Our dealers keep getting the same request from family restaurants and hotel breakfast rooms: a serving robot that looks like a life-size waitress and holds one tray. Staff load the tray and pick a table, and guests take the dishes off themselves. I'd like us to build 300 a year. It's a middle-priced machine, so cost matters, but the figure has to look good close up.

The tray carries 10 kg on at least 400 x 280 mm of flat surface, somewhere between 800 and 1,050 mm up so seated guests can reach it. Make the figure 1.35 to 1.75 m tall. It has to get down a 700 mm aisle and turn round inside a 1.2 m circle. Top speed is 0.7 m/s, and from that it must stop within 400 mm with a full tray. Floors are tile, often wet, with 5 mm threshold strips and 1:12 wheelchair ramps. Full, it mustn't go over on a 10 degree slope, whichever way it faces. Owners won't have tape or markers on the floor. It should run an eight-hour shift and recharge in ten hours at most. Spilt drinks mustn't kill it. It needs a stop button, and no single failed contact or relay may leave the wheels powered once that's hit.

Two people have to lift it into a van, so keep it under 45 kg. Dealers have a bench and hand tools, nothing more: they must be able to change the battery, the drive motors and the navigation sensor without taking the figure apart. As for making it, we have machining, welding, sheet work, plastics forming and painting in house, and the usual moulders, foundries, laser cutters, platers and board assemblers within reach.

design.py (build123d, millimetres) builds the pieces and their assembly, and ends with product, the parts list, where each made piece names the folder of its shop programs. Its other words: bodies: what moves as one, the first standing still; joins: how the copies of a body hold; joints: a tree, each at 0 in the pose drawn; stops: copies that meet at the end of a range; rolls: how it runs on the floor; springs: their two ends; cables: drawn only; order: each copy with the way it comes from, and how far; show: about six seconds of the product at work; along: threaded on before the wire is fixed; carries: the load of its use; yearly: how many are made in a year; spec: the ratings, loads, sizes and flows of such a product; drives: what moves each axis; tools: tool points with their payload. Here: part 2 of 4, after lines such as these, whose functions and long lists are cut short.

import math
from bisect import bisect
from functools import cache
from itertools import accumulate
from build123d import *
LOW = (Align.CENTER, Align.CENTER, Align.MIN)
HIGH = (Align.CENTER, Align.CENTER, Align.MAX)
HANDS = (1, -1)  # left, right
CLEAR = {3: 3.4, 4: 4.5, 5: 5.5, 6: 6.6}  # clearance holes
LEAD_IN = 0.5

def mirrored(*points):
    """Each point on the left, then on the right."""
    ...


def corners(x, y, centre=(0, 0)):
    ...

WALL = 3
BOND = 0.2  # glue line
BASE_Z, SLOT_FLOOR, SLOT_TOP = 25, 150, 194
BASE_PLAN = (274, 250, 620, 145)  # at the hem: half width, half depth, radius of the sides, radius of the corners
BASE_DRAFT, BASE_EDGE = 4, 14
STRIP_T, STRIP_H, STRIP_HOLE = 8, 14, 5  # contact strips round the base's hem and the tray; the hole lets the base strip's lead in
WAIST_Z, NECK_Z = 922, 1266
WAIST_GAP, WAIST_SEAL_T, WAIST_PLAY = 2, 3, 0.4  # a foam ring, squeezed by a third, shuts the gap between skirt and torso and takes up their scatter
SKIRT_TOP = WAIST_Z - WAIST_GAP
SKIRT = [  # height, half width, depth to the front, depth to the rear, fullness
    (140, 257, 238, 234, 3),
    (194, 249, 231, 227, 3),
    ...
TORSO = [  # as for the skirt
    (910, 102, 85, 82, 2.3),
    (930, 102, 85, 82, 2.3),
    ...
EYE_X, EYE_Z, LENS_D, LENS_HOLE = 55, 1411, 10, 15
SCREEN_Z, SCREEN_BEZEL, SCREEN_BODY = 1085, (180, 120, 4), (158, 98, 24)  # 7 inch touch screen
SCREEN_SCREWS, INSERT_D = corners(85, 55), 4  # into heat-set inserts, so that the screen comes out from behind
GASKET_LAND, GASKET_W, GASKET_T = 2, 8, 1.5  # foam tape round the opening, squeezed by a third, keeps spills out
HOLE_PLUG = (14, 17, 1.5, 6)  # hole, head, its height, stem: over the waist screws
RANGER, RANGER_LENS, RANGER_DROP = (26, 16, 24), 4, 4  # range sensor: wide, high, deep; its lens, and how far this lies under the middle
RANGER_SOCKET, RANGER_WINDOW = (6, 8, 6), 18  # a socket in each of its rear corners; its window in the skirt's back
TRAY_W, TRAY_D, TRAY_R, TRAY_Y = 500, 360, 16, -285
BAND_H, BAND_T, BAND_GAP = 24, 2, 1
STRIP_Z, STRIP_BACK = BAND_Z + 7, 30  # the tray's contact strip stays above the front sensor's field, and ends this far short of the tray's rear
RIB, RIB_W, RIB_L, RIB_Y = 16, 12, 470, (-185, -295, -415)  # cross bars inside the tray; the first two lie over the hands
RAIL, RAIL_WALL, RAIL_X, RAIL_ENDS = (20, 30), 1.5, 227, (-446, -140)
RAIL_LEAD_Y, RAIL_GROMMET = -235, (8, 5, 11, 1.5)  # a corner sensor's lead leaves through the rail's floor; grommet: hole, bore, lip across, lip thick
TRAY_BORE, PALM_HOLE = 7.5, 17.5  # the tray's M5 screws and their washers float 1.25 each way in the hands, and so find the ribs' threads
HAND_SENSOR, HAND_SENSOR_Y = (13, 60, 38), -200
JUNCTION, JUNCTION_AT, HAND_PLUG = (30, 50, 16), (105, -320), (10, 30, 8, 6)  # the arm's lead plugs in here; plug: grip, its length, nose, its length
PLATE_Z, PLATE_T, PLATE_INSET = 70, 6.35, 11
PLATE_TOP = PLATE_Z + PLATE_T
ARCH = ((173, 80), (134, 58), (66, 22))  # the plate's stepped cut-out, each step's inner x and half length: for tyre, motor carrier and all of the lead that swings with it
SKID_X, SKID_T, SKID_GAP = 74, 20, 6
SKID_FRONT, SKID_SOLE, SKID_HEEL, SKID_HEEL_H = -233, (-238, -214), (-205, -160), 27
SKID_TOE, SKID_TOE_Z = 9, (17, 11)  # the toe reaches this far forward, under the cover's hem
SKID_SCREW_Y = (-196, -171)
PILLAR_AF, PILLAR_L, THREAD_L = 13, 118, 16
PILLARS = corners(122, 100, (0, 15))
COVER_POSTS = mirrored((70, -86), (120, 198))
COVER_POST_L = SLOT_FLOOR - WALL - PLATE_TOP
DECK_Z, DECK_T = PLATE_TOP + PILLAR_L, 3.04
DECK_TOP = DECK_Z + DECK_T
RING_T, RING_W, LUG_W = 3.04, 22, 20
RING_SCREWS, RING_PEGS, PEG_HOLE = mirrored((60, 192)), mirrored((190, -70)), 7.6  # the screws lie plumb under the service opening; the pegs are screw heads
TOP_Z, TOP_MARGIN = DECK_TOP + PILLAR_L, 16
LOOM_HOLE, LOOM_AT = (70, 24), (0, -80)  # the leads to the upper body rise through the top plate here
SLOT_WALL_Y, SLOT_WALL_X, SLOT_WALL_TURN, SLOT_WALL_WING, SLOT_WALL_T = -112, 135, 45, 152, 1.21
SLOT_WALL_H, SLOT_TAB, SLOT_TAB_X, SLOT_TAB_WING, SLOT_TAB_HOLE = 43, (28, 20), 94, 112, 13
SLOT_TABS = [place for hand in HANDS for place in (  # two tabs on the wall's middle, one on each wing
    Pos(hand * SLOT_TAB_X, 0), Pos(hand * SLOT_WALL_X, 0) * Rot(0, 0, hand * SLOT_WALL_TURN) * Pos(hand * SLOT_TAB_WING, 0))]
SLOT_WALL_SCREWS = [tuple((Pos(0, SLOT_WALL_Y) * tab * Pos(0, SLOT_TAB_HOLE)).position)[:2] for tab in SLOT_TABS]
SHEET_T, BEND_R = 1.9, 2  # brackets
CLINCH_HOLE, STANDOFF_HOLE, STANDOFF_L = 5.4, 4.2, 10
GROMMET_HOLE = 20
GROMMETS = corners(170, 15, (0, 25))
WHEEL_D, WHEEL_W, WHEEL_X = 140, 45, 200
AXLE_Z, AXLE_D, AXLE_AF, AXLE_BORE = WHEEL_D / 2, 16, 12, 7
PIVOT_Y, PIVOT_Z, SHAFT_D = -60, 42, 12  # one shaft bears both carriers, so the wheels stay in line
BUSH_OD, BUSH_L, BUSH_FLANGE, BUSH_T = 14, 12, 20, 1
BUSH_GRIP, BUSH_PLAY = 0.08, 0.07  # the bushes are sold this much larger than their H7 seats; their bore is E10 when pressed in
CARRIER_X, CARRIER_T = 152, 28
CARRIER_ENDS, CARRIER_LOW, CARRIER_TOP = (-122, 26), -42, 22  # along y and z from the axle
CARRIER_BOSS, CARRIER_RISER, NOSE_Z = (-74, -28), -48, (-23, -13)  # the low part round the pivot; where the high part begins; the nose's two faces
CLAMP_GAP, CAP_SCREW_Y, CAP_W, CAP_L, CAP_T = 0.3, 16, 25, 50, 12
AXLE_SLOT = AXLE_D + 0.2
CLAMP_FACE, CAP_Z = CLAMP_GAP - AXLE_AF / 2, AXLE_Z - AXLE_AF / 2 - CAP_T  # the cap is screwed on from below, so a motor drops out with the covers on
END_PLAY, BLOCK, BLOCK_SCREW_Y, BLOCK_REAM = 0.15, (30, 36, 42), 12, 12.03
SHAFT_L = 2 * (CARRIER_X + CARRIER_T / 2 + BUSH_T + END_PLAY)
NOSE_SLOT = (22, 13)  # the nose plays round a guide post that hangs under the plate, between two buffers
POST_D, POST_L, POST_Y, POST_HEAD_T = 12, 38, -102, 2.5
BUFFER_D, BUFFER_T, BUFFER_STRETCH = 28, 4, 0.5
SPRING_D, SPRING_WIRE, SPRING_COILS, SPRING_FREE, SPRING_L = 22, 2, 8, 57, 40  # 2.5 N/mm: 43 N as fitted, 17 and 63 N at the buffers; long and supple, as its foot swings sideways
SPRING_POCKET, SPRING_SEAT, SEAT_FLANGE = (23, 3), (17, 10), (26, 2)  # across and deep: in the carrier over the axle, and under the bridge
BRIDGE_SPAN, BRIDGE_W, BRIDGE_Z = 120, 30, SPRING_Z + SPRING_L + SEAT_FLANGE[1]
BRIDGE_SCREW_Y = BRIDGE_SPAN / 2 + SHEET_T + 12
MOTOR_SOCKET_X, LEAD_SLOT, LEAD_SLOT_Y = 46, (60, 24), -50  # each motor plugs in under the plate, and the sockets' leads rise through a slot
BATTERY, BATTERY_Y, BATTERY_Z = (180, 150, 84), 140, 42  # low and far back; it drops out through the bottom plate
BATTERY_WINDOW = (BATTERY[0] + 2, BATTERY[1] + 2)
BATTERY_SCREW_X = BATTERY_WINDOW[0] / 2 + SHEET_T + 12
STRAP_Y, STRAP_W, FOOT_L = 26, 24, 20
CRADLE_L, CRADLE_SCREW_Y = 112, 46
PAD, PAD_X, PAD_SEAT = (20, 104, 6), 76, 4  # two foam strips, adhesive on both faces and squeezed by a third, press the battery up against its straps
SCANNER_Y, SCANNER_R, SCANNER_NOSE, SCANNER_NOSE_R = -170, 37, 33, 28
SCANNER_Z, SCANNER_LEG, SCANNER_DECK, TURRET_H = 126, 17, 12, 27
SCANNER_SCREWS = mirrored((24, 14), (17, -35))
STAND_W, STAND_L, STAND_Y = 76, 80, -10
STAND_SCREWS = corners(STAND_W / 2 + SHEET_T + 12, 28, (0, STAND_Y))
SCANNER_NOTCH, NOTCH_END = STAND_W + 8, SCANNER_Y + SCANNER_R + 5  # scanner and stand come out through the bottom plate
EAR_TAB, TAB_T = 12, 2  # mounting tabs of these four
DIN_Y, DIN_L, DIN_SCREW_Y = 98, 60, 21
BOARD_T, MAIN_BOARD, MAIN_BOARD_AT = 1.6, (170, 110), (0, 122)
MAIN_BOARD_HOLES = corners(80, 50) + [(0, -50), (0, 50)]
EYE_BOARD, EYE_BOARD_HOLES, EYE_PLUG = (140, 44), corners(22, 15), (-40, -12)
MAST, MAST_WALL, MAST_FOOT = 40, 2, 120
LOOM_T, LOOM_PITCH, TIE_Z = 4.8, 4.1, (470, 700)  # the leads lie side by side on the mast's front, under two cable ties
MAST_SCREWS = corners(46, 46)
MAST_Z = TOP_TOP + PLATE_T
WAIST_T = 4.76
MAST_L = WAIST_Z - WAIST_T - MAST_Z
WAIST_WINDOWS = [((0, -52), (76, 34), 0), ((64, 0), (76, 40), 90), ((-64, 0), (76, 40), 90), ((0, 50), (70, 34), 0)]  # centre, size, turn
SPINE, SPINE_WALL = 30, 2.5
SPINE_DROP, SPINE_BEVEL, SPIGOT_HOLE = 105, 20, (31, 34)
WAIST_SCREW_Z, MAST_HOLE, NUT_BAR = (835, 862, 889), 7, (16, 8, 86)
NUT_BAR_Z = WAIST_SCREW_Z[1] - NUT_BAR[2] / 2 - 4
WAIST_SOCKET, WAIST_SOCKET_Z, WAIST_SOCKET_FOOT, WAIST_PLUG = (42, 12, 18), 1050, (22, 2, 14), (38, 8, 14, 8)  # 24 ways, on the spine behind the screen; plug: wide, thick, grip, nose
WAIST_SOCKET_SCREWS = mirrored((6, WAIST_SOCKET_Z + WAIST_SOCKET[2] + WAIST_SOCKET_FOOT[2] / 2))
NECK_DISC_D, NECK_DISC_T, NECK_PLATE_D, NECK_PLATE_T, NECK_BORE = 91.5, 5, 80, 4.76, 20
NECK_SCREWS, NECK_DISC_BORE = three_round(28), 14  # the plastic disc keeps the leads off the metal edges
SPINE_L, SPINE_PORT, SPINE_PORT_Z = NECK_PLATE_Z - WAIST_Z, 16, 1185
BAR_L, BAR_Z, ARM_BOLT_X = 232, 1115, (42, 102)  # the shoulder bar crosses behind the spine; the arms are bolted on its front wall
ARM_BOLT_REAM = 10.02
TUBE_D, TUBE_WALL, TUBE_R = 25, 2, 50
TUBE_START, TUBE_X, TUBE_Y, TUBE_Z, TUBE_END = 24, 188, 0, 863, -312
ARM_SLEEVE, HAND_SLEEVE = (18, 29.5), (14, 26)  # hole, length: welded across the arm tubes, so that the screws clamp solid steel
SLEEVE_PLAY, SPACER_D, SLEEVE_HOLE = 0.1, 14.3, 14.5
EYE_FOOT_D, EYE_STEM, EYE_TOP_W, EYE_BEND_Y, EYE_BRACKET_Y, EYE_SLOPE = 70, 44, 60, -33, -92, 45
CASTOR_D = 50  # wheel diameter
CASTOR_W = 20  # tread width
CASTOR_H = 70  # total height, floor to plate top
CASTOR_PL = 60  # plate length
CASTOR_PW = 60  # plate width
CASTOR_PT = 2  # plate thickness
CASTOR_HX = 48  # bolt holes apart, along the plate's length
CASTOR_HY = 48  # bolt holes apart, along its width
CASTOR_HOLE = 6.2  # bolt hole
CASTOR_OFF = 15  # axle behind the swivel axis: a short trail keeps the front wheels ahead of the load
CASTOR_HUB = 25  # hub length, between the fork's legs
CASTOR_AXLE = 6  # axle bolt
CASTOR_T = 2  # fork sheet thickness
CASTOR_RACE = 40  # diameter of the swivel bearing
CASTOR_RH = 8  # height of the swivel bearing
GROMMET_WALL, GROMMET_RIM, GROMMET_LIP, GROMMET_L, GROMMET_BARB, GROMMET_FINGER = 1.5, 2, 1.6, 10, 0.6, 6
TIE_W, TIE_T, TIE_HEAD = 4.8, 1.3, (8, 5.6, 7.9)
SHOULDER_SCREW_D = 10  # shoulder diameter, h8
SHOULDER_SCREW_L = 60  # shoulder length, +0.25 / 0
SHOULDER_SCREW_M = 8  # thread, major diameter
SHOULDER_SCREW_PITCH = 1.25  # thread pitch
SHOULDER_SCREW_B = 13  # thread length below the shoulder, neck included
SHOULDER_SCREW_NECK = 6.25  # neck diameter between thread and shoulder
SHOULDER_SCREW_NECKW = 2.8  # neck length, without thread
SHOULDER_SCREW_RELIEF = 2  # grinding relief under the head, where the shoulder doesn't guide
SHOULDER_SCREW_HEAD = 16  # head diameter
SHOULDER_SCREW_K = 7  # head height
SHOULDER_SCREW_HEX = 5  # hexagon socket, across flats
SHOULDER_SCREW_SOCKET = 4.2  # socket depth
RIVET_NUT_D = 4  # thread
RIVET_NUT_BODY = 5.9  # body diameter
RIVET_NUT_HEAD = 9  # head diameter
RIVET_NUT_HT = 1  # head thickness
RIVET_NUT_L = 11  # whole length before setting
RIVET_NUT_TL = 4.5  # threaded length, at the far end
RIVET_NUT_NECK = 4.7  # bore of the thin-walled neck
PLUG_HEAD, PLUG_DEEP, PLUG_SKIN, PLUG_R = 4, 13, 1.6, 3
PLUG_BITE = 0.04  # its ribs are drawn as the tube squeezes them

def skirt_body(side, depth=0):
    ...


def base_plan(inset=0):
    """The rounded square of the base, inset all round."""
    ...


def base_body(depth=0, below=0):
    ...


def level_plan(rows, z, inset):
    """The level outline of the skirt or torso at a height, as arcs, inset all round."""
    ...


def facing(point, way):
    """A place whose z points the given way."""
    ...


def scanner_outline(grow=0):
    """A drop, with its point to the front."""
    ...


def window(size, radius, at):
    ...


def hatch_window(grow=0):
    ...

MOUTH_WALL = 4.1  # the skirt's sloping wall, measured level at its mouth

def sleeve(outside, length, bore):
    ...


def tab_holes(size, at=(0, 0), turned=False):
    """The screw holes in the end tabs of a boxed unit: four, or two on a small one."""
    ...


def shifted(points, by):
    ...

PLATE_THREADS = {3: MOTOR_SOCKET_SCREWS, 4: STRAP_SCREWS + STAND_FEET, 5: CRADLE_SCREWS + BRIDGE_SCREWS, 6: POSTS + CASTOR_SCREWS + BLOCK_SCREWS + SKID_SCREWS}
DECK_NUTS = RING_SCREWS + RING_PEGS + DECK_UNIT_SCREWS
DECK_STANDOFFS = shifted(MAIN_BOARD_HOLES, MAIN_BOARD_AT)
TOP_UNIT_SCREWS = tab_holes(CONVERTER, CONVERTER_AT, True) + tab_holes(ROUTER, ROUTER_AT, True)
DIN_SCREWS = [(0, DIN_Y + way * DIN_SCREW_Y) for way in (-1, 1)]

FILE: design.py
def make_bottom_plate():
    with BuildPart() as plate:
        with BuildSketch() as wells:
            for x, half in ARCH:
                with Locations((x, 0)):
                    Rectangle(2 * BASE_PLAN[0] - x, 2 * half, align=(Align.MIN, Align.CENTER))
            mirror(about=Plane.YZ)
            with Locations((0, BATTERY_Y)):
                Rectangle(*BATTERY_WINDOW)
            with Locations((0, NOTCH_END)):
                Rectangle(SCANNER_NOTCH, BASE_PLAN[1], align=(Align.CENTER, Align.MAX))
            fillet(wells.vertices(), 4)
            with Locations((0, LEAD_SLOT_Y)):
                SlotOverall(*LEAD_SLOT, rotation=90)
        extrude(base_plan(PLATE_INSET), PLATE_T, dir=(0, 0, 1))
        extrude(wells.sketch, PLATE_T, dir=(0, 0, 1), mode=Mode.SUBTRACT)
        with Locations(*PILLARS, *COVER_POSTS):
            Hole(CLEAR[6] / 2)
        for d, holes in PLATE_THREADS.items():
            with Locations(*holes):
                Hole(d / 2)
    return plate.part


def make_deck():
    with BuildPart() as deck:
        extrude(level_plan(SKIRT, DECK_TOP, WALL + 2), DECK_T, dir=(0, 0, 1))
        for holes, d in ((PILLARS, CLEAR[6]), (SLOT_WALL_SCREWS, CLEAR[4]), (DECK_NUTS, CLINCH_HOLE), (DECK_STANDOFFS, STANDOFF_HOLE), (GROMMETS, GROMMET_HOLE)):
            with Locations(*holes):
                Hole(d / 2)
    return deck.part


def make_shell_ring():
    """Bonded into the skirt's hem; two lugs drop over pegs on the deck, and two are screwed to it."""
    level = DECK_TOP + RING_T
    with BuildPart() as ring:
        with BuildSketch():
            add(level_plan(SKIRT, level, WALL + BOND))
            add(level_plan(SKIRT, level, WALL + RING_W), mode=Mode.SUBTRACT)
            for points, turn, length, hole in ((RING_SCREWS, 90, 14, CLEAR[4]), (RING_PEGS, 0, 36, PEG_HOLE)):
                with Locations(*[(x, y + length / 2) if turn else (x + math.copysign(length / 2, x), y) for x, y in points]):
                    SlotCenterToCenter(length, LUG_W, rotation=turn)
                with Locations(*points):
                    Circle(hole / 2, mode=Mode.SUBTRACT)
        extrude(amount=RING_T, dir=(0, 0, 1))
    return ring.part


def make_top_plate():
    (x, front), (_, rear) = PILLARS[:2]
    with BuildPart() as plate:
        with BuildSketch():
            with Locations((0, (front + rear) / 2)):
                RectangleRounded(2 * (x + TOP_MARGIN), rear - front + 2 * TOP_MARGIN, TOP_MARGIN)
            with Locations(LOOM_AT):
                SlotOverall(*LOOM_HOLE, mode=Mode.SUBTRACT)
        extrude(amount=PLATE_T)
        with Locations(*PILLARS, *MAST_SCREWS):
            Hole(CLEAR[6] / 2)
        with Locations(*TOP_UNIT_SCREWS, *DIN_SCREWS):
            Hole(4 / 2)
    return plate.part


TAP_DRILL_DEPTH = THREAD_L + 4


def tapped_end():
    """An M6 hole down from z = 0, with the drill's point."""
    with BuildPart() as hole:
        Cylinder(6 / 2, THREAD_L, align=HIGH)
        Cylinder(5 / 2, TAP_DRILL_DEPTH, align=HIGH)
        with Locations((0, 0, -TAP_DRILL_DEPTH)):
            Cone(0, 5 / 2, 1.5, align=HIGH)
    return hole.part


def hexagon_post(length):
    with BuildPart() as post:
        with BuildSketch():
            RegularPolygon(PILLAR_AF / 2, 6, major_radius=False)
        extrude(amount=length)
        with Locations(Pos(0, 0, length), Rot(180, 0, 0)):
            add(tapped_end(), mode=Mode.SUBTRACT)
    return post.part


def make_pillar():
    return hexagon_post(PILLAR_L)


def make_cover_post():
    return hexagon_post(COVER_POST_L)


def make_guide_post():
    """Holds a buffer under the plate and one on its head; the head's face is at z = 0."""
    with BuildPart() as post:
        Cylinder(POST_D / 2, POST_L, align=HIGH)
        chamfer(post.edges().sort_by(Axis.Z)[0], LEAD_IN)
        Cylinder(BUFFER_D / 2, POST_HEAD_T, align=HIGH)
        Hole(CLEAR[6] / 2)
    return post.part


def make_pivot_shaft():
    with BuildPart() as shaft:
        Cylinder(SHAFT_D / 2, SHAFT_L, align=LOW)
        chamfer(shaft.edges().filter_by(GeomType.CIRCLE), LEAD_IN)
        with Locations(Pos(0, 0, SHAFT_L), Rot(180, 0, 0)):
            add(tapped_end(), mode=Mode.SUBTRACT)
    return shaft.part


def make_pivot_block():
    """Hangs under the bottom plate, with its top at z = 0; a set screw from below holds the shaft."""
    with BuildPart() as block:
        Box(*BLOCK, align=HIGH)
        with Locations(facing((0, 0, PIVOT_Z - PLATE_Z), (1, 0, 0))):
            Hole(BLOCK_REAM / 2)
        chamfer(block.edges().filter_by(GeomType.CIRCLE), LEAD_IN)
        with Locations((0, -BLOCK_SCREW_Y), (0, BLOCK_SCREW_Y)):
            Hole(CLEAR[6] / 2)
        with Locations((0, 0, PIVOT_Z - PLATE_Z)):
            Cylinder(5 / 2, BLOCK[2], align=HIGH, mode=Mode.SUBTRACT)
    return block.part


CARRIER_THREADS = [(0, -CAP_SCREW_Y), (0, CAP_SCREW_Y)]


def make_motor_carrier():
    """The trailing arm; the axle lies along x through the origin."""
    (front, rear), (boss_front, boss_rear), (nose_low, nose_top) = CARRIER_ENDS, CARRIER_BOSS, NOSE_Z
    with BuildPart() as carrier:
        with BuildSketch(Plane.YZ):
            Polygon((front, nose_low), (boss_front, nose_low), (boss_front, CARRIER_LOW), (boss_rear, CARRIER_LOW), (boss_rear, CLAMP_FACE), (rear, CLAMP_FACE),
                    (rear, CARRIER_TOP), (CARRIER_RISER, CARRIER_TOP), (CARRIER_RISER, nose_top), (front, nose_top), align=None)
            Rectangle(AXLE_SLOT, AXLE_AF, mode=Mode.SUBTRACT)
            with Locations((PIVOT_Y, PIVOT_Z - AXLE_Z)):
                Circle(BUSH_OD / 2, mode=Mode.SUBTRACT)
        extrude(amount=CARRIER_T / 2, both=True)
        chamfer(carrier.edges().filter_by(GeomType.CIRCLE), LEAD_IN)
        with BuildSketch(Plane.XY.offset(nose_top)), Locations((0, POST_Y)):
            SlotOverall(*NOSE_SLOT, rotation=90)
        extrude(amount=nose_low - nose_top, mode=Mode.SUBTRACT)
        with Locations((0, 0, CARRIER_TOP)):
            Hole(SPRING_POCKET[0] / 2, SPRING_POCKET[1])
        with Locations(*[facing((x, y, CLAMP_FACE), (0, 0, -1)) for x, y in CARRIER_THREADS]):
            add(tapped_end(), mode=Mode.SUBTRACT)
    return carrier.part


def make_axle_cap():
    with BuildPart() as cap:
        Box(CAP_W, CAP_L, CAP_T, align=LOW)
        with Locations((0, -CAP_SCREW_Y), (0, CAP_SCREW_Y)):
            Hole(CLEAR[6] / 2)
    return cap.part


def make_wheel_spring():
    with BuildPart() as spring:
        Cylinder(SPRING_D / 2, SPRING_L, align=LOW)
        Hole(SPRING_D / 2 - SPRING_WIRE)
    return spring.part


def make_spring_seat():
    """Centres the spring's upper end; its top is at z = 0."""
    with BuildPart() as seat:
        Cylinder(SPRING_SEAT[0] / 2, SPRING_SEAT[1], align=HIGH)
        chamfer(seat.edges().sort_by(Axis.Z)[0], LEAD_IN)
        Cylinder(SEAT_FLANGE[0] / 2, SEAT_FLANGE[1], align=HIGH)
        Hole(CLEAR[6] / 2)
    return seat.part


def make_skid():
    """Drawn lying flat: its x runs to the rear, and its y up from the floor."""
    heel_z = PLATE_Z - SKID_HEEL_H
    with BuildPart() as skid:
        with BuildSketch() as side:
            Polygon((SKID_FRONT, PLATE_Z), (SKID_FRONT, SKID_TOE_Z[0] + SKID_TOE), *[(SKID_FRONT - SKID_TOE, z) for z in SKID_TOE_Z],
                    *[(y, SKID_GAP) for y in SKID_SOLE], *[(y, heel_z) for y in SKID_HEEL], (SKID_HEEL[1], PLATE_Z), align=None)
            fillet(side.vertices().filter_by_position(Axis.Y, 0, heel_z), 3)
        extrude(amount=SKID_T / 2, both=True)
        with Locations(*[facing((y, PLATE_Z, 0), (0, 1, 0)) for y in SKID_SCREW_Y]):
            Hole(CLEAR[6] / 2)
    return skid.part


def make_buffer():
    with BuildPart() as buffer:
        Cylinder(BUFFER_D / 2, BUFFER_T, align=LOW)
        Hole((POST_D - BUFFER_STRETCH) / 2)  # the rubber is stretched over its post
    return buffer.part


def folded(points, thickness, radius):
    """The section of a bent strip whose middle runs through the points."""
    with BuildSketch() as strip:
        with BuildLine():
            FilletPolyline(*points, radius=radius + thickness / 2)
        trace(line_width=thickness)
    return strip.sketch


def hat(span, height):
    """The middle line of a hat section with that room under it."""
    x, mid = span / 2 + SHEET_T / 2, SHEET_T / 2
    foot = x + mid + FOOT_L
    return [(-foot, mid), (-x, mid), (-x, height + mid), (x, height + mid), (x, mid), (foot, mid)]


STRAP_H, CRADLE_H = BATTERY_Z + BATTERY[2] - PLATE_TOP, PLATE_Z - BATTERY_Z + PAD_SEAT


def make_battery_strap():
    with BuildPart() as strap:
        extrude(Plane.XZ * folded(hat(BATTERY_WINDOW[0], STRAP_H), SHEET_T, BEND_R), STRAP_W / 2, both=True)
        with Locations(*mirrored((BATTERY_SCREW_X, 0))):
            Hole(CLEAR[4] / 2)
    return strap.part


def make_battery_cradle():
    """Hangs upside down under the bottom plate."""
    with BuildPart() as cradle:
        extrude(Plane.XZ * folded(hat(BATTERY_WINDOW[0], CRADLE_H), SHEET_T, BEND_R), CRADLE_L / 2, both=True)
        with Locations(*corners(BATTERY_SCREW_X, CRADLE_SCREW_Y)):
            Hole(CLEAR[5] / 2)
    return cradle.part


def make_spring_bridge():
    """Spans the plate's cut-out over a motor carrier."""
    with BuildPart() as bridge:
        extrude(Plane.XZ * folded(hat(BRIDGE_SPAN, BRIDGE_Z - PLATE_TOP), SHEET_T, BEND_R), BRIDGE_W / 2, both=True)
        Hole(CLEAR[6] / 2)
        with Locations(*mirrored((BRIDGE_SCREW_Y, 0))):
            Hole(CLEAR[5] / 2)
    return bridge.part


def make_battery_pad():
    with BuildPart() as pad:
        Box(*PAD, align=LOW)
    return pad.part


STAND_H = SCANNER_Z - PLATE_Z  # its feet lie under the bottom plate


def make_scanner_stand():
    with BuildPart() as stand:
        extrude(Plane.XZ.offset(-STAND_Y) * folded(hat(STAND_W, STAND_H), SHEET_T, BEND_R), STAND_L / 2, both=True)
        with Locations(*STAND_SCREWS):
            Hole(CLEAR[4] / 2)
        with Locations(*SCANNER_SCREWS):
            Hole(CLEAR[3] / 2)
    return stand.part


WING_TIP = (SLOT_WALL_X + SLOT_WALL_WING * math.cos(math.radians(SLOT_WALL_TURN)), SLOT_WALL_WING * math.sin(math.radians(SLOT_WALL_TURN)))
SLOT_WALL_LINE = [(-WING_TIP[0], WING_TIP[1]), (-SLOT_WALL_X, 0), (SLOT_WALL_X, 0), WING_TIP]
SLOT_WALL_DROP = 5  # the wall's top edge lies this far under the tabs' face


def make_slot_wall():
    """The back of the scanner's slot; it hangs under the deck by four tabs, whose tops are at z = 0."""
    mid = SLOT_WALL_T / 2
    with BuildPart() as wall:
        extrude(Plane.XY.offset(-SLOT_WALL_DROP) * folded(SLOT_WALL_LINE, SLOT_WALL_T, BEND_R), SLOT_WALL_H - SLOT_WALL_DROP, dir=(0, 0, -1))
        section = Plane.YZ * folded([(0, -SLOT_WALL_DROP), (0, -mid), (SLOT_TAB[1], -mid)], SLOT_WALL_T, BEND_R)
        for tab in SLOT_TABS:
            extrude(tab * section, SLOT_TAB[0] / 2, both=True)
        with Locations(*shifted(SLOT_WALL_SCREWS, (0, -SLOT_WALL_Y))):
            Hole(CLINCH_HOLE / 2)
    return wall.part


def make_main_board():
    with BuildPart() as board:
        with BuildSketch():
            Rectangle(*MAIN_BOARD)
        extrude(amount=BOARD_T)
        with Locations(*MAIN_BOARD_HOLES):
            Hole(3.2 / 2)
    return board.part


def make_eye_board():
    with BuildPart() as board:
        with BuildSketch():
            Rectangle(*EYE_BOARD)
        extrude(amount=BOARD_T)
        Hole(LENS_HOLE / 2)
        with Locations(*EYE_BOARD_HOLES):
            Hole(3.2 / 2)
    return board.part


# ---- Frame of the figure

def square_tube(size, wall, length):
    with BuildPart() as tube:
        with BuildSketch():
            RectangleRounded(size, size, 2 * wall)
            RectangleRounded(size - 2 * wall, size - 2 * wall, wall, mode=Mode.SUBTRACT)
        extrude(amount=length)
    return tube.part


def make_mast():
    with BuildPart() as mast:
        add(square_tube(MAST, MAST_WALL, MAST_L))
        with Locations(*[facing((0, 0, z - MAST_Z), (0, 1, 0)) for z in WAIST_SCREW_Z]):
            Cylinder(MAST_HOLE / 2, MAST, align=LOW, mode=Mode.SUBTRACT)
    return mast.part


def make_mast_foot():
    with BuildPart() as foot:
        with BuildSketch():
            RectangleRounded(MAST_FOOT, MAST_FOOT, 14)
        extrude(amount=PLATE_T)
        Hole(NECK_BORE / 2)
        with Locations(*MAST_SCREWS):
            Hole(CLEAR[6] / 2)
    return foot.part


def waist_plate(outline, hole, hole_y):
    with BuildPart() as plate:
        with BuildSketch():
            add(outline)
            for at, size, turn in WAIST_WINDOWS:
                with Locations(at):
                    SlotOverall(*size, rotation=turn, mode=Mode.SUBTRACT)
            with Locations((0, hole_y)):
                RectangleRounded(*hole, 2 * SPINE_WALL, mode=Mode.SUBTRACT)
        extrude(amount=WAIST_T, dir=(0, 0, 1))
    return plate.part


def make_mast_flange():
    """Centres the skirt's mouth, carries the upper body, and pilots its spine."""
    return waist_plate(level_plan(SKIRT, SKIRT_TOP, MOUTH_WALL + WAIST_PLAY), SPIGOT_HOLE, (SPIGOT_HOLE[0] - SPIGOT_HOLE[1]) / 2)


def make_spine_foot():
    """Welded round the spine, and bonded into the torso's mouth."""
    return waist_plate(level_plan(TORSO, WAIST_Z, WALL + BOND), (SPINE + 0.2, SPINE + 0.2), 0)


def make_spine():
    """The waist is at z = 0."""
    bevel = math.radians(SPINE_BEVEL)
    with BuildPart() as spine:
        with Locations((0, 0, -SPINE_DROP - SPINE)):
            add(square_tube(SPINE, SPINE_WALL, SPINE + SPINE_DROP + SPINE_L))
        split(bisect_by=Plane((0, 0, -SPINE_DROP), z_dir=(0, math.sin(bevel), math.cos(bevel))))  # the lead-in
        with Locations(facing((0, 0, SPINE_PORT_Z - WAIST_Z), (0, -1, 0))):  # the head's leads go in here
            Cylinder(SPINE_PORT / 2, SPINE, align=LOW, mode=Mode.SUBTRACT)
        for holes, d in (([(0, z) for z in WAIST_SCREW_Z], CLEAR[6]), (WAIST_SOCKET_SCREWS, 3)):
            with Locations(*[facing((x, 0, z - WAIST_Z), (0, 1, 0)) for x, z in holes]):
                Cylinder(d / 2, SPINE, align=LOW, mode=Mode.SUBTRACT)
    return spine.part


NUT_BAR_HOLES = [(0, z - NUT_BAR_Z) for z in WAIST_SCREW_Z]


def make_nut_bar():
    """Welded into the spine's mouth, against its rear wall; drawn lying flat."""
    wide, thick, length = NUT_BAR
    with BuildPart() as bar:
        Box(wide, length, thick, align=(Align.CENTER, Align.MIN, Align.MIN))
        with Locations(*NUT_BAR_HOLES):
            Hole(6 / 2)
    return bar.part


BAR_HOLES = [BAR_L / 2 + hand * x for hand in HANDS for x in ARM_BOLT_X]


def make_shoulder_bar():
    """The bolts' sleeves pass its rear wall and bear inside the front one."""
    with BuildPart() as bar:
        add(square_tube(SPINE, SPINE_WALL, BAR_L))
        with Locations(*[facing((0, 0, z), (0, 1, 0)) for z in BAR_HOLES]):
            Cylinder(ARM_BOLT_REAM / 2, SPINE, align=HIGH, mode=Mode.SUBTRACT)
            Cylinder(ARM_SLEEVE[0] / 2, SPINE, align=LOW, mode=Mode.SUBTRACT)
    return bar.part


def make_neck_plate():
    with BuildPart() as plate:
        Cylinder(NECK_PLATE_D / 2, NECK_PLATE_T, align=LOW)
        Hole(NECK_BORE / 2)
        with Locations(*NECK_SCREWS):
            Hole(4 / 2)
    return plate.part


def make_arm_sleeve():
    return sleeve(ARM_SLEEVE[0] - SLEEVE_PLAY, ARM_SLEEVE[1], ARM_BOLT_REAM)


def make_hand_sleeve():
    return sleeve(HAND_SLEEVE[0] - SLEEVE_PLAY, HAND_SLEEVE[1], TRAY_BORE)


def arm_tube(hand):
    with BuildPart() as tube:
        with BuildLine() as line:
            FilletPolyline((hand * TUBE_START, TUBE_Y, BAR_Z), (hand * TUBE_X, TUBE_Y, BAR_Z), (hand * TUBE_X, TUBE_Y, TUBE_Z), (hand * TUBE_X, TUBE_END, TUBE_Z), radius=TUBE_R)
        with BuildSketch(Plane(origin=(hand * TUBE_START, TUBE_Y, BAR_Z), z_dir=(hand, 0, 0))):
            Circle(TUBE_D / 2)
            Circle(TUBE_D / 2 - TUBE_WALL, mode=Mode.SUBTRACT)
        sweep(path=line.wire())
        with Locations(*[facing((hand * x, TUBE_Y, BAR_Z), (0, 1, 0)) for x in ARM_BOLT_X]):
            Cylinder(ARM_SLEEVE[0] / 2, 2 * TUBE_D, mode=Mode.SUBTRACT)
        with Locations(*[(hand * TUBE_X, y, TUBE_Z) for y in RIB_Y[:2]]):
            Cylinder(HAND_SLEEVE[0] / 2, 2 * TUBE_D, mode=Mode.SUBTRACT)
    return tube.part


def make_left_arm_tube():
    return arm_tube(1)


def make_right_arm_tube():
    return arm_tube(-1)


EYE_KNEE_Z = SHEET_T / 2 + (EYE_BEND_Y - EYE_BRACKET_Y) * math.tan(math.radians(EYE_SLOPE))
EYE_LEVEL = EYE_Z - NECK_Z
EYE_BRACKET_LINE = [(0, SHEET_T / 2), (EYE_BEND_Y, SHEET_T / 2), (EYE_BRACKET_Y, EYE_KNEE_Z), (EYE_BRACKET_Y, EYE_LEVEL)]
EYE_PAD = (EYE_TOP_W, EYE_BOARD[1] + 2)


def make_eye_bracket():
    """Rises from the neck disc, and holds the eye board and the camera behind the visor."""
    with BuildPart() as bracket:
        extrude(Plane.YZ * folded(EYE_BRACKET_LINE, SHEET_T, BEND_R), EYE_STEM / 2, both=True)
        with BuildSketch():
            Circle(EYE_FOOT_D / 2)
            with Locations((0, -EYE_FOOT_D / 2)):
                Rectangle(EYE_STEM, EYE_FOOT_D, mode=Mode.SUBTRACT)
        extrude(amount=SHEET_T)
        with Locations((0, 0, SHEET_T)):
            Hole(NECK_BORE / 2, SHEET_T)
            with Locations(*NECK_SCREWS):
                Hole(CLEAR[4] / 2, SHEET_T)
        pad = Plane.XZ.offset(-EYE_BRACKET_Y)
        with BuildSketch(pad), Locations((0, EYE_LEVEL)):
            RectangleRounded(*EYE_PAD, 4)
        extrude(amount=SHEET_T / 2, both=True)
        with BuildSketch(pad), Locations(*shifted(EYE_BOARD_HOLES, (0, EYE_LEVEL))):
            Circle(STANDOFF_HOLE / 2)
        extrude(amount=SHEET_T, both=True, mode=Mode.SUBTRACT)
    return bracket.part


# ---- Bought parts

CAP_HEAD = {4: (7, 4, 3), 5: (8.5, 5, 4), 6: (10, 6, 5)}  # ISO 4762: across, high, key
BUTTON_HEAD = {3: (5.7, 1.65, 2), 4: (7.6, 2.2, 2.5), 5: (9.5, 2.75, 3), 6: (10.5, 3.3, 4)}  # ISO 7380
LOCK_NUT = {6: (10, 5.2, 1.8), 8: (13, 6.8, 2.4)}  # ISO 7040: across flats, high, nylon ring
WASHERS = {4: (4.3, 9, 0.8), 6: (6.4, 12, 1.6), 8: (8.4, 16, 1.6), "heavy 5": (5.3, 15, 2), "wide 6": (6.4, 18, 1.6)}  # bore, across, thick
STUD_L = 25


@cache
def make_screw(d, length, button=False):
    across, high, key = (BUTTON_HEAD if button else CAP_HEAD)[d]
    with BuildPart() as screw:
        with BuildSketch(Plane.XZ):
            with BuildLine():
                rim, top = (across / 2, high * (0.15 if button else 0.9)), (key * 0.6 if button else across * 0.45, high)
                Polyline(top, (0, high), (0, -length), (d * 0.4, -length), (d / 2, d * 0.1 - length), (d / 2, 0), (across / 2, 0), rim)
                RadiusArc(rim, top, -across * 0.6) if button else Line(rim, top)
            make_face()
        revolve(axis=Axis.Z)
        with BuildSketch(Plane.XY.offset(high)):
            RegularPolygon(key / 2, 6, major_radius=False)
        extrude(amount=-high * 0.55, mode=Mode.SUBTRACT)
    return screw.part


def make_shoulder_screw_screw():
    down = (Align.CENTER, Align.CENTER, Align.MAX)
    with BuildPart() as screw:
        with Locations((0, 0, SHOULDER_SCREW_L + SHOULDER_SCREW_K)):
            Cylinder(SHOULDER_SCREW_HEAD / 2, SHOULDER_SCREW_K, align=down)
        chamfer(screw.edges().group_by(Axis.Z)[-1], 0.04 * SHOULDER_SCREW_HEAD)
        with BuildSketch(Plane.XY.offset(SHOULDER_SCREW_L + SHOULDER_SCREW_K)):
            RegularPolygon(SHOULDER_SCREW_HEX / 2, 6, major_radius=False)
        extrude(amount=-SHOULDER_SCREW_SOCKET, mode=Mode.SUBTRACT)
        with Locations((0, 0, SHOULDER_SCREW_L)):
            Cylinder(0.47 * SHOULDER_SCREW_D, SHOULDER_SCREW_RELIEF, align=down)
        with Locations((0, 0, SHOULDER_SCREW_L - SHOULDER_SCREW_RELIEF)):
            Cylinder(SHOULDER_SCREW_D / 2, SHOULDER_SCREW_L - SHOULDER_SCREW_RELIEF, align=down)  # the ground shoulder
        chamfer(screw.edges().group_by(Axis.Z)[0], 0.03 * SHOULDER_SCREW_D)
        Cylinder(SHOULDER_SCREW_NECK / 2, SHOULDER_SCREW_NECKW, align=down)
        with Locations((0, 0, -SHOULDER_SCREW_NECKW)):
            Cylinder(SHOULDER_SCREW_M / 2, SHOULDER_SCREW_B - SHOULDER_SCREW_NECKW, align=down)  # the thread, at its major diameter
        chamfer(screw.edges().group_by(Axis.Z)[0], 0.6 * SHOULDER_SCREW_PITCH)
    return screw.part


def make_lock_nut(d):
    across, high, ring = LOCK_NUT[d]
    with BuildPart() as nut:
        with BuildSketch():
            RegularPolygon(across / 2, 6, major_radius=False)
        extrude(amount=high)
        with Locations((0, 0, high)):
            Cone(across * 0.47, across * 0.4, ring, align=LOW)
        Hole(d / 2)
    return nut.part


def make_washer(d):
    bore, across, thick = WASHERS[d]
    with BuildPart() as washer:
        Cylinder(across / 2, thick, align=LOW)
        Hole(bore / 2)
    return washer.part


def make_insert():
    with BuildPart() as insert:
        Cylinder(INSERT_D / 2, WALL, align=HIGH)
        Hole(3 / 2)
    return insert.part


def make_set_screw(d, length):
    with BuildPart() as screw:
        Cylinder(d / 2, length, align=HIGH)
        chamfer(screw.edges().filter_by(GeomType.CIRCLE), 0.6)
        with BuildSketch():
            RegularPolygon(d / 4, 6, major_radius=False)
        extrude(amount=-0.6 * d, mode=Mode.SUBTRACT)
    return screw.part


def make_clinch_nut():
    with BuildPart() as nut:
        Cylinder(7.9 / 2, 2, align=LOW)
        Cylinder(CLINCH_HOLE / 2, 0.9, align=HIGH)
        Hole(4 / 2)
    return nut.part


def make_standoff():
    with BuildPart() as standoff:
        Cylinder(STANDOFF_HOLE / 2, STANDOFF_L, align=LOW)
        Hole(3 / 2)
    return standoff.part

# A 5.5 inch hub servo motor, along z with its axle to -z: 27 slots, 30 poles, two 6003 bearings
HUB_R, HUB_WALL, HUB_END, LID_T, MAGNET_T, AIR_GAP, STACK = 58, 3, 21, 4, 3, 0.6, 20
SLOTS, POLES, TOOTH_W, YOKE = 27, 30, 4.5, (30, 36)
BEARING, BEARING_RING, BEARING_Z = (17, 35, 10), 22.8, (-17, 8)
AXLE_SHOULDER = CARRIER_X + CARRIER_T / 2 - WHEEL_X
AXLE_END = AXLE_SHOULDER - CARRIER_T - 2


def ring(inside, outside, low, high):
    """A plain ring between two radii and two heights."""
    with BuildPart() as part:
        with BuildSketch(Plane.XY.offset(low)):
            Circle(outside)
            Circle(inside, mode=Mode.SUBTRACT)
        extrude(amount=high - low)
    return part.part


def stator_teeth():
    tip = HUB_R - HUB_WALL - MAGNET_T - AIR_GAP
    with BuildPart() as teeth:
        with BuildSketch():
            with PolarLocations((YOKE[1] + tip) / 2, SLOTS):
                Rectangle(tip - YOKE[1] + 2, TOOTH_W)
            Circle(YOKE[1])
            Circle(tip, mode=Mode.INTERSECT)
            Circle(YOKE[0], mode=Mode.SUBTRACT)
        extrude(amount=STACK / 2, both=True)
    return teeth.part


def make_hub_stator():
    with BuildPart() as stator:
        add(stator_teeth())
        Cylinder(YOKE[0], 4)
        with Locations((0, 0, BEARING_Z[0] + BEARING[2])):
            Cylinder(BEARING_RING / 2 - 0.5, BEARING_Z[1] - BEARING_Z[0] - BEARING[2], align=LOW)
        with Locations((0, 0, AXLE_SHOULDER)):
            Cylinder(BEARING[0] / 2, BEARING_Z[1] + BEARING[2] - AXLE_SHOULDER, align=LOW)
        with BuildSketch(Plane.XY.offset(AXLE_END)):  # two flats carry the torque
            Circle(AXLE_D / 2)
            Rectangle(AXLE_AF, AXLE_D, mode=Mode.INTERSECT)
        extrude(amount=AXLE_SHOULDER - AXLE_END)
        with Locations((0, 0, -3)):  # the lead's way
            Cylinder(AXLE_BORE / 2, -AXLE_END, align=HIGH, mode=Mode.SUBTRACT)
        with Locations(facing((0, 0, -4.5), (0, 1, 0))):
            Cylinder(2, BEARING_RING, align=LOW, mode=Mode.SUBTRACT)
    return stator.part


def make_hub_windings():
    with BuildPart() as windings:
        add(ring(YOKE[1] + 1, YOKE[1] + 12, -STACK / 2 - 4, STACK / 2 + 4))
        fillet(windings.edges().filter_by(GeomType.CIRCLE), 3)
        add(stator_teeth(), mode=Mode.SUBTRACT)
    return windings.part


def make_hub_encoder():
    return ring(BEARING[1] / 2 + 5, YOKE[0] - 1, 2, 2 + BOARD_T)


def make_hub_magnets():
    bore = HUB_R - HUB_WALL - MAGNET_T
    with BuildPart() as magnets:
        add(ring(bore, bore + MAGNET_T, -STACK / 2, STACK / 2))
        with PolarLocations(bore, POLES):
            Box(MAGNET_T, 1, STACK, mode=Mode.SUBTRACT)
    return magnets.part


def make_hub_drum():
    with BuildPart() as drum:
        add(ring(HUB_R - HUB_WALL, HUB_R, BEARING_Z[0], HUB_END))
        with Locations((0, 0, HUB_END)):
            Cylinder(HUB_R, HUB_WALL, align=HIGH)
        add(ring(BEARING[1] / 2, BEARING[1] / 2 + 3.5, BEARING_Z[1], HUB_END))
        with Locations((0, 0, HUB_END - HUB_WALL)):
            Cylinder(BEARING[1] / 2 - 2.5, 1, align=LOW, mode=Mode.SUBTRACT)
    return drum.part


def make_hub_lid():
    with BuildPart() as lid:
        add(ring(BEARING[0] / 2 + 0.3, HUB_R, BEARING_Z[0] - LID_T, BEARING_Z[0]))
        add(ring(BEARING[1] / 2, BEARING[1] / 2 + 3.5, BEARING_Z[0], BEARING_Z[0] + BEARING[2]))
        with Locations((0, 0, BEARING_Z[0])):
            Cylinder(BEARING[1] / 2 - 2.5, 1, align=HIGH, mode=Mode.SUBTRACT)
    return lid.part


def make_hub_tyre():
    with BuildPart() as tyre:
        add(ring(HUB_R, WHEEL_D / 2, -WHEEL_W / 2, WHEEL_W / 2))
        fillet(tyre.edges().filter_by(GeomType.CIRCLE).group_by(SortBy.RADIUS)[-1], 8)
        for z in (-7, 7):
            add(ring(WHEEL_D / 2 - 2, WHEEL_D, z - 1, z + 1), mode=Mode.SUBTRACT)
    return tyre.part


def make_bearing_inner():
    return ring(BEARING[0] / 2, BEARING_RING / 2, 0, BEARING[2])


def make_bearing_outer():
    return ring(BEARING_RING / 2 + 0.1, BEARING[1] / 2, 0, BEARING[2])


SCANNER_TOP, SCANNER_SPINDLE, SCANNER_PLUG = SCANNER_LEG + SCANNER_DECK, 30, (0, 28, 12)
SCANNER_EYES, SCANNER_EYE_D = [facing((x, 12 - SCANNER_R, SCANNER_TOP + 16), (0, -1, 0)) for x in (-14, 14)], 10  # laser and receiver


def make_scanner_base():
    with BuildPart() as base:
        extrude(Plane.XY.offset(SCANNER_LEG) * scanner_outline(), SCANNER_DECK, dir=(0, 0, 1))
        fillet(base.faces().sort_by(Axis.Z)[-1].edges(), 2)
        with Locations((0, 0, SCANNER_TOP)):
            Cylinder(SCANNER_SPINDLE / 2, 8, align=LOW)
        with Locations((0, -SCANNER_NOSE - 2, SCANNER_LEG)):  # its motor
            Cylinder(11, 12, align=HIGH)
        with Locations(SCANNER_PLUG):
            Box(16, 10, 10)
        with Locations(*SCANNER_SCREWS):
            Cylinder(3.5, SCANNER_LEG, align=LOW)
            Cylinder(3 / 2, 10, align=LOW, mode=Mode.SUBTRACT)
    return base.part


def make_scanner_head():
    with BuildPart() as head:
        with Locations((0, 0, SCANNER_TOP + 0.5)):
            Cylinder(SCANNER_R - 2, TURRET_H, align=LOW)
            fillet(head.edges().sort_by(Axis.Z)[-1], 4)
            Cylinder(SCANNER_SPINDLE / 2 + 0.1, 7.6, align=LOW, mode=Mode.SUBTRACT)
        with Locations(*SCANNER_EYES):
            Cylinder(SCANNER_EYE_D / 2, 20, align=LOW, mode=Mode.SUBTRACT)
    return head.part


def make_scanner_lens():
    with BuildPart() as lens:
        Cylinder(SCANNER_EYE_D / 2, 4, align=LOW)
        fillet(lens.edges().sort_by(Axis.Z)[-1], 2)
    return lens.part


BATTERY_SOCKET, BATTERY_SOCKET_AT = (14, 16, 8), (20, 0)  # an XT60 socket on its lid, between the straps; with its plug it stays within the pack's outline
BATTERY_PLUG, POLE_Y, POLE_D = (20, 16, 8, 7), 3.6, 3.8  # grip, wide, high, nose; its two contacts are drawn as the ends of their leads
BATTERY_PLUG_PLACE = Pos(BATTERY_SOCKET_AT[0] + BATTERY_SOCKET[0] / 2, BATTERY_SOCKET_AT[1], BATTERY[2] + BATTERY_SOCKET[2] / 2) * Rot(0, 90, 0)


def make_battery():
    with BuildPart() as battery:
        Box(*BATTERY, align=LOW)
        fillet(battery.edges(), 4)
        with Locations((*BATTERY_SOCKET_AT, BATTERY[2])):
            Box(*BATTERY_SOCKET, align=LOW)
        with Locations(BATTERY_PLUG_PLACE):
            Box(BATTERY_PLUG[2] - 2, BATTERY_PLUG[1] - 2, BATTERY_PLUG[3], align=HIGH, mode=Mode.SUBTRACT)
    return battery.part


def make_battery_plug():
    grip, wide, high, nose = BATTERY_PLUG
    with BuildPart() as plug:
        Box(high, wide, grip, align=LOW)
        Box(high - 2 + PLUG_BITE, wide - 2 + PLUG_BITE, nose, align=HIGH)
        with Locations((0, -POLE_Y), (0, POLE_Y)):
            Hole(POLE_D / 2)
    return plug.part


PORT, PORT_Z = (14, 6, 10), 15  # a keyed socket on a unit's +y face
DRIVER_PORTS = {"supply": -52, "control": -30, "can": -10, "left": 15, "right": 45}
COMPUTER_PORTS = {"scanner": -52.5, "camera": -35, "touch": -17.5, "picture": 0, "router": 17.5, "supply": 35, "board": 52.5}
SMALL_PORTS = (-16, 16)


def boxed_unit(size, ports, fins=0):
    length, width, height = size
    with BuildPart() as unit:
        Box(*size, align=LOW)
        Box(length + 2 * EAR_TAB, width, TAB_T, align=LOW)
        if fins:
            with Locations((0, 0, height)), GridLocations(0, width / (fins + 1), 1, fins):
                Box(length, width / (fins + 1) * 0.6, 6, align=HIGH, mode=Mode.SUBTRACT)
        with Locations(*[(x, width / 2 + PORT[1] / 2, PORT_Z) for x in ports]):
            Box(*PORT)
        with Locations(*tab_holes(size)):
            Hole(CLEAR[4] / 2)
    return unit.part


DIN_RAIL, DIN_CROWN, DIN_T = (35, 7.5), 27, 1  # EN 60715 top-hat rail
BREAKER, BREAKER_NOSE, BREAKER_POLE_Z = (80, 18, 44), (45, 18, 68), 26


def make_din_rail():
    wide, high = DIN_RAIL
    with BuildPart() as rail:
        Box(DIN_CROWN, DIN_L, high, align=LOW)
        with Locations((0, 0, high)):
            Box(wide, DIN_L, DIN_T, align=HIGH)
        with Locations((0, 0, DIN_T)):
            Box(DIN_CROWN - 2 * DIN_T, DIN_L, high, align=LOW, mode=Mode.SUBTRACT)
        with Locations((0, -DIN_SCREW_Y), (0, DIN_SCREW_Y)):
            Hole(CLEAR[4] / 2)
    return rail.part


def make_breaker():
    """Its seat on the rail is at z = 0."""
    with BuildPart() as breaker:
        Box(*BREAKER, align=LOW)
        Box(*BREAKER_NOSE, align=LOW)
        with Locations((6, 0, BREAKER_NOSE[2])):
            Box(8, 12, 9, align=LOW)
        Box(*BREAKER[:2], 4, align=HIGH)
        Box(DIN_RAIL[0], BREAKER[1], DIN_T, align=HIGH, mode=Mode.SUBTRACT)
        Box(DIN_RAIL[0] - 4, BREAKER[1], 4, align=HIGH, mode=Mode.SUBTRACT)
    return breaker.part


SCREEN_PORTS = [(-68, -25), (-52, -25), (-36, -25)]  # 12 V, HDMI, USB for touch: beside the spine, so that their plugs have room


def make_screen():
    with BuildPart() as screen:
        Box(*SCREEN_BEZEL, align=LOW)
        Box(*SCREEN_BODY, align=HIGH)
        fillet(screen.edges().filter_by(Axis.Z), 5)
        with Locations((0, 0, SCREEN_BEZEL[2])):
            Box(154, 86, 0.6, align=HIGH, mode=Mode.SUBTRACT)
        with Locations(*[(x, y, -SCREEN_BODY[2]) for x, y in SCREEN_PORTS]):
            Box(12, 8, 5, align=HIGH)
        with Locations(*SCREEN_SCREWS):
            Hole(CLEAR[3] / 2)
    return screen.part


CAMERA, CAMERA_BARREL, CAMERA_L = (22, 22, 7), 13, 50


def make_camera():
    with BuildPart() as camera:
        Box(*CAMERA, align=LOW)
        Cylinder(CAMERA_BARREL / 2, CAMERA_L - 6, align=LOW)
        Cylinder(LENS_D / 2 - 0.7, CAMERA_L, align=LOW)
        with Locations((0, 0, CAMERA_L)):
            Cylinder(2.5, 1, align=HIGH, mode=Mode.SUBTRACT)
    return camera.part


def make_hand_sensor():
    with BuildPart() as sensor:
        Box(*HAND_SENSOR, align=(Align.MIN, Align.CENTER, Align.MAX))
        fillet(sensor.edges().filter_by(Axis.X), 3)
        with Locations(facing((HAND_SENSOR[0], 0, -HAND_SENSOR[2] / 2), (1, 0, 0))):
            Cylinder(13, 0.6, align=HIGH, mode=Mode.SUBTRACT)
    return sensor.part


def make_ranger():
    """It looks along z."""
    with BuildPart() as ranger:
        Box(*RANGER, align=HIGH)
        fillet(ranger.edges().filter_by(Axis.Z), 2)
        with Locations((0, -RANGER_DROP)):
            Hole(RANGER_LENS / 2, 0.6)
        with Locations(*mirrored(((RANGER[0] - RANGER_SOCKET[0]) / 2, 0, -RANGER[2]))):  # two keyed sockets: the bus runs through
            Box(*RANGER_SOCKET, align=LOW, mode=Mode.SUBTRACT)
    return ranger.part


HAND_PLUG_PLACE = facing((0, JUNCTION[1] / 2, -JUNCTION[2] / 2), (0, 1, 0))


def make_tray_junction():
    with BuildPart() as box:
        Box(*JUNCTION, align=HIGH)
        fillet(box.edges().filter_by(Axis.Z), 3)
        with Locations(HAND_PLUG_PLACE):
            Hole(HAND_PLUG[2] / 2, HAND_PLUG[3])
    return box.part


def make_hand_plug():
    grip, length, nose, nose_l = HAND_PLUG
    with BuildPart() as plug:
        Cylinder(grip / 2, length, align=LOW)
        chamfer(plug.edges().sort_by(Axis.Z)[-1], 2)
        Cylinder((nose + PLUG_BITE) / 2, nose_l, align=HIGH)
        Hole(POLE_D / 2)  # the lead runs through to its contacts
    return plug.part


def make_socket():
    """Its back lies on y = 0 and its mouth on z = 0."""
    on_back = (Align.CENTER, Align.MIN, Align.MIN)
    with BuildPart() as socket:
        Box(*WAIST_SOCKET, align=on_back)
        with Locations((0, 0, WAIST_SOCKET[2])):
            Box(*WAIST_SOCKET_FOOT, align=on_back)
        with Locations((0, WAIST_SOCKET[1] / 2)):
            Box(*WAIST_PLUG[:2], WAIST_PLUG[3], align=LOW, mode=Mode.SUBTRACT)
        with Locations(*[facing((x, 0, z - WAIST_SOCKET_Z), (0, 1, 0)) for x, z in WAIST_SOCKET_SCREWS]):
            Hole(CLEAR[3] / 2)
    return socket.part


def make_plug():
    wide, thick, grip, nose = WAIST_PLUG
    with BuildPart() as plug:
        Box(wide + 2, thick + 2, grip, align=HIGH)
        Box(wide + PLUG_BITE, thick + PLUG_BITE, nose, align=LOW)
    return plug.part


def make_hole_plug():
    hole, head, high, stem = HOLE_PLUG
    with BuildPart() as plug:
        Cylinder(head / 2, high, align=LOW)
        fillet(plug.edges().sort_by(Axis.Z)[-1], 1)
        Cylinder(hole / 2 + PLUG_BITE, stem, align=HIGH)
        chamfer(plug.edges().sort_by(Axis.Z)[0], LEAD_IN)
        Cylinder(hole / 2 - PLUG_SKIN, stem, align=HIGH, mode=Mode.SUBTRACT)
    return plug.part


def make_service_gasket():
    with BuildPart() as gasket:
        with BuildSketch(Plane.XZ.offset(-20)):
            add(hatch_window(GASKET_LAND + GASKET_W))
            add(hatch_window(GASKET_LAND), mode=Mode.SUBTRACT)
        extrude(amount=300, dir=(0, 1, 0))
        add(skirt_body(1, -GASKET_T), mode=Mode.INTERSECT)
        add(skirt_body(1), mode=Mode.SUBTRACT)
    return gasket.part


def make_base_strip():
    """Round the base cover's hem; its ends meet behind."""
    with BuildPart() as strip:
        extrude(Pos(0, 0, BASE_Z) * base_plan(-STRIP_T), STRIP_H, dir=(0, 0, 1), taper=BASE_DRAFT)
        add(base_body(-BOND, 1), mode=Mode.SUBTRACT)
        with Locations((0, BASE_PLAN[1], BASE_Z)):
            Box(BAND_GAP, 4 * STRIP_T, 4 * STRIP_H, mode=Mode.SUBTRACT)
    return strip.part


def make_tray_strip():
    """Along the tray's front and sides, on the band."""
    with BuildPart() as strip:
        with BuildSketch():
            RectangleRounded(TRAY_W + 2 * STRIP_T, TRAY_D + 2 * STRIP_T, TRAY_R + STRIP_T)
            RectangleRounded(TRAY_W + 2 * BOND, TRAY_D + 2 * BOND, TRAY_R + BOND, mode=Mode.SUBTRACT)
            with Locations((0, TRAY_D / 2)):
                Rectangle(2 * TRAY_W, 2 * STRIP_BACK, mode=Mode.SUBTRACT)
        extrude(amount=STRIP_H)
    return strip.part


def make_castor_plate():
    with BuildPart() as plate:
        with Locations((0, 0, -CASTOR_PT / 2)):
            Box(CASTOR_PL, CASTOR_PW, CASTOR_PT)
        fillet(plate.edges().filter_by(Axis.Z), 2.5 * CASTOR_PT)
        with GridLocations(CASTOR_HX, CASTOR_HY, 2, 2):
            Hole(CASTOR_HOLE / 2)
        with Locations((0, 0, -CASTOR_PT)):  # upper ball race
            Cone(0.36 * CASTOR_RACE, 0.46 * CASTOR_RACE, 0.45 * CASTOR_RH, rotation=(180, 0, 0), align=LOW)
        floor = CASTOR_PT + CASTOR_RH + CASTOR_T
        with Locations((0, 0, -(floor + CASTOR_PT) / 2 - 0.2)):  # king pin, riveted under the fork
            Cylinder(CASTOR_AXLE / 2 + 1, floor + 0.4 - CASTOR_PT)
        with Locations((0, 0, -floor - 0.2)):
            Cone(0.8 * CASTOR_AXLE + 1, 0.6 * CASTOR_AXLE, 0.3 * CASTOR_AXLE, rotation=(180, 0, 0), align=LOW)
        Cylinder(0.8 * CASTOR_AXLE, CASTOR_PT, mode=Mode.SUBTRACT)  # the pin's head lies sunk in the plate
    return plate.part


def make_castor_fork():
    top, axle = -CASTOR_PT - CASTOR_RH, CASTOR_D / 2 - CASTOR_H
    with BuildPart() as fork:
        with BuildSketch(Plane.YZ):  # bent sheet: a crown and two legs
            with Locations((0, top - CASTOR_H)):
                RectangleRounded(CASTOR_HUB + 2 * CASTOR_T, 2 * CASTOR_H, 2.5 * CASTOR_T)
                RectangleRounded(CASTOR_HUB, 2 * CASTOR_H - 2 * CASTOR_T, 1.5 * CASTOR_T, mode=Mode.SUBTRACT)
        extrude(amount=2 * CASTOR_D, both=True)
        with BuildSketch(Plane.XZ):  # outline from the side
            with Locations((-CASTOR_OFF, axle)):
                Circle(1.3 * CASTOR_AXLE)
            with Locations((0, top - CASTOR_RH / 2)):
                Rectangle(CASTOR_RACE, CASTOR_RH)
            make_hull()
        extrude(amount=CASTOR_D, both=True, mode=Mode.INTERSECT)
        with Locations((0, 0, top)):  # lower ball race
            Cone(CASTOR_RACE / 2, 0.46 * CASTOR_RACE, 0.5 * CASTOR_RH, align=LOW)
        with Locations((0, 0, top)):
            Cylinder(CASTOR_AXLE / 2 + 1.1, 3 * CASTOR_RH, mode=Mode.SUBTRACT)
        with Locations(Location((-CASTOR_OFF, 0, axle), (90, 0, 0))):
            Cylinder(CASTOR_AXLE / 2, CASTOR_HUB + 2 * CASTOR_T + 1.6 * CASTOR_AXLE)
        for side in (-1, 1):  # bolt head and nut
            with BuildSketch(Plane((-CASTOR_OFF, side * (CASTOR_HUB / 2 + CASTOR_T), axle), (1, 0, 0), (0, side, 0))):
                RegularPolygon(0.8 * CASTOR_AXLE, 6, major_radius=False)
            extrude(amount=0.65 * CASTOR_AXLE)
    return fork.part


def make_castor_wheel():
    with BuildPart() as wheel:
        with Locations(Location((-CASTOR_OFF, 0, CASTOR_D / 2 - CASTOR_H), (90, 0, 0))):
            Cylinder(CASTOR_D / 2, CASTOR_W)
        fillet(wheel.edges().filter_by(GeomType.CIRCLE), 0.16 * CASTOR_W)
        for side in (-1, 1):
            with Locations(Location((-CASTOR_OFF, side * CASTOR_W / 2, CASTOR_D / 2 - CASTOR_H), (90, 0, 0))):
                Cylinder(0.38 * CASTOR_D, 0.06 * CASTOR_W, mode=Mode.SUBTRACT)  # the rim lies in from the tread
                Cylinder(0.33 * CASTOR_D, 0.6 * CASTOR_W, mode=Mode.SUBTRACT)
        with Locations(Location((-CASTOR_OFF, 0, CASTOR_D / 2 - CASTOR_H), (90, 0, 0))):
            Cylinder(0.9 * CASTOR_AXLE + 2, CASTOR_HUB - 0.4)
            Cylinder(CASTOR_AXLE / 2 + 0.1, 2 * CASTOR_HUB, mode=Mode.SUBTRACT)
    return wheel.part


def make_bush():
    with BuildPart() as bush:
        Cylinder((BUSH_OD + BUSH_GRIP) / 2, BUSH_L - BUSH_T, align=HIGH)
        chamfer(bush.edges().sort_by(Axis.Z)[0], LEAD_IN)
        Cylinder(BUSH_FLANGE / 2, BUSH_T, align=LOW)
        Hole((SHAFT_D + BUSH_PLAY) / 2)
    return bush.part


def make_grommet(hole, panel):
    """A snap bushing with two barbed fingers, which are rooted at its far end; the panel's face is at z = 0."""
    outside, catch = hole / 2 - 0.05, -panel - 0.05
    with BuildPart() as grommet:
        with BuildSketch(Plane.XZ):
            Polygon((outside - 0.5, catch), (outside + GROMMET_BARB, catch), (outside, catch - 4), (outside - 0.5, catch - 4), align=None)
        revolve(axis=Axis.Z)
        Box(2 * hole, GROMMET_FINGER, 2 * GROMMET_L, mode=Mode.INTERSECT)
        Cylinder(outside, GROMMET_L, align=HIGH)
        with Locations(*[(0, way * (GROMMET_FINGER + 1) / 2, 0) for way in (-1, 1)]):
            Box(2 * hole, 1, GROMMET_L - 1.5, align=HIGH, mode=Mode.SUBTRACT)
        Box(2 * hole, GROMMET_FINGER, 1, align=HIGH, mode=Mode.SUBTRACT)
        Cylinder(hole / 2 + GROMMET_RIM, GROMMET_LIP, align=LOW)
        Hole(hole / 2 - GROMMET_WALL)
        fillet(grommet.edges().group_by(Axis.Z)[-1], 0.7)
    return grommet.part


def make_rail_grommet():
    """The wall's outer face is at z = 0."""
    hole, bore, lip, lip_t = RAIL_GROMMET
    with BuildPart() as grommet:
        with Locations((0, 0, lip_t), (0, 0, -RAIL_WALL)):
            Cylinder(lip / 2, lip_t, align=HIGH)
        Cylinder(hole / 2, RAIL_WALL, align=HIGH)
        Hole(bore / 2)
        ends = grommet.edges().group_by(Axis.Z)
        fillet(ends[0] + ends[-1], 1)
    return grommet.part


def make_cable_tie():
    """Drawn closed round the mast and the leads on its front, with its head behind."""
    with BuildPart() as tie:
        with BuildSketch(), Locations((0, -LOOM_T / 2)):
            RectangleRounded(MAST + 2 * TIE_T, MAST + LOOM_T + 2 * TIE_T, 2 * MAST_WALL + TIE_T)
            RectangleRounded(MAST, MAST + LOOM_T, 2 * MAST_WALL, mode=Mode.SUBTRACT)
        extrude(amount=TIE_W / 2, both=True)
        with Locations((0, MAST / 2 + TIE_HEAD[1] / 2)):
            Box(*TIE_HEAD)
    return tie.part


def make_rivet_nut():
    # Drawn as sold, without the bulge that setting raises behind the wall
    with BuildPart() as nut:
        Cylinder(RIVET_NUT_HEAD / 2, RIVET_NUT_HT, align=LOW)
        Cylinder(RIVET_NUT_BODY / 2, RIVET_NUT_L - RIVET_NUT_HT, align=HIGH)
        chamfer(nut.faces().sort_by(Axis.Z)[0].edges(), 0.4)
        with Locations((0, 0, (RIVET_NUT_HT - RIVET_NUT_L) / 2 - 0.3)):
            with PolarLocations(RIVET_NUT_BODY / 2, 24):  # straight knurl
                Box(0.3, 0.06 * RIVET_NUT_BODY, RIVET_NUT_L - RIVET_NUT_HT - 0.6, mode=Mode.SUBTRACT)
        Cylinder(RIVET_NUT_D / 2, 3 * RIVET_NUT_L, mode=Mode.SUBTRACT)
        with Locations((0, 0, RIVET_NUT_HT - RIVET_NUT_L + RIVET_NUT_TL)):  # the neck that folds
            Cylinder(RIVET_NUT_NECK / 2, RIVET_NUT_L, align=LOW, mode=Mode.SUBTRACT)
    return nut.part


def plug_outline(inset, z):
    return Plane.XY.offset(z) * window((RAIL[1] - 2 * inset, RAIL[0] - 2 * inset), max(PLUG_R - inset, 0.5), (0, 0))


def make_rail_plug():
    sleeve = RAIL_WALL + 1.2
    with BuildPart() as plug:
        extrude(plug_outline(0, 0), PLUG_HEAD)
        fillet(plug.faces().sort_by(Axis.Z)[-1].edges(), 0.4 * PLUG_HEAD)
        extrude(plug_outline(sleeve, -PLUG_DEEP), PLUG_DEEP)
        for k in range(1, 5):  # ribs
            extrude(plug_outline(RAIL_WALL - PLUG_BITE, -PLUG_DEEP * k / 4.6), 0.9)
        extrude(plug_outline(sleeve + PLUG_SKIN, -PLUG_DEEP), PLUG_DEEP, mode=Mode.SUBTRACT)
    return plug.part
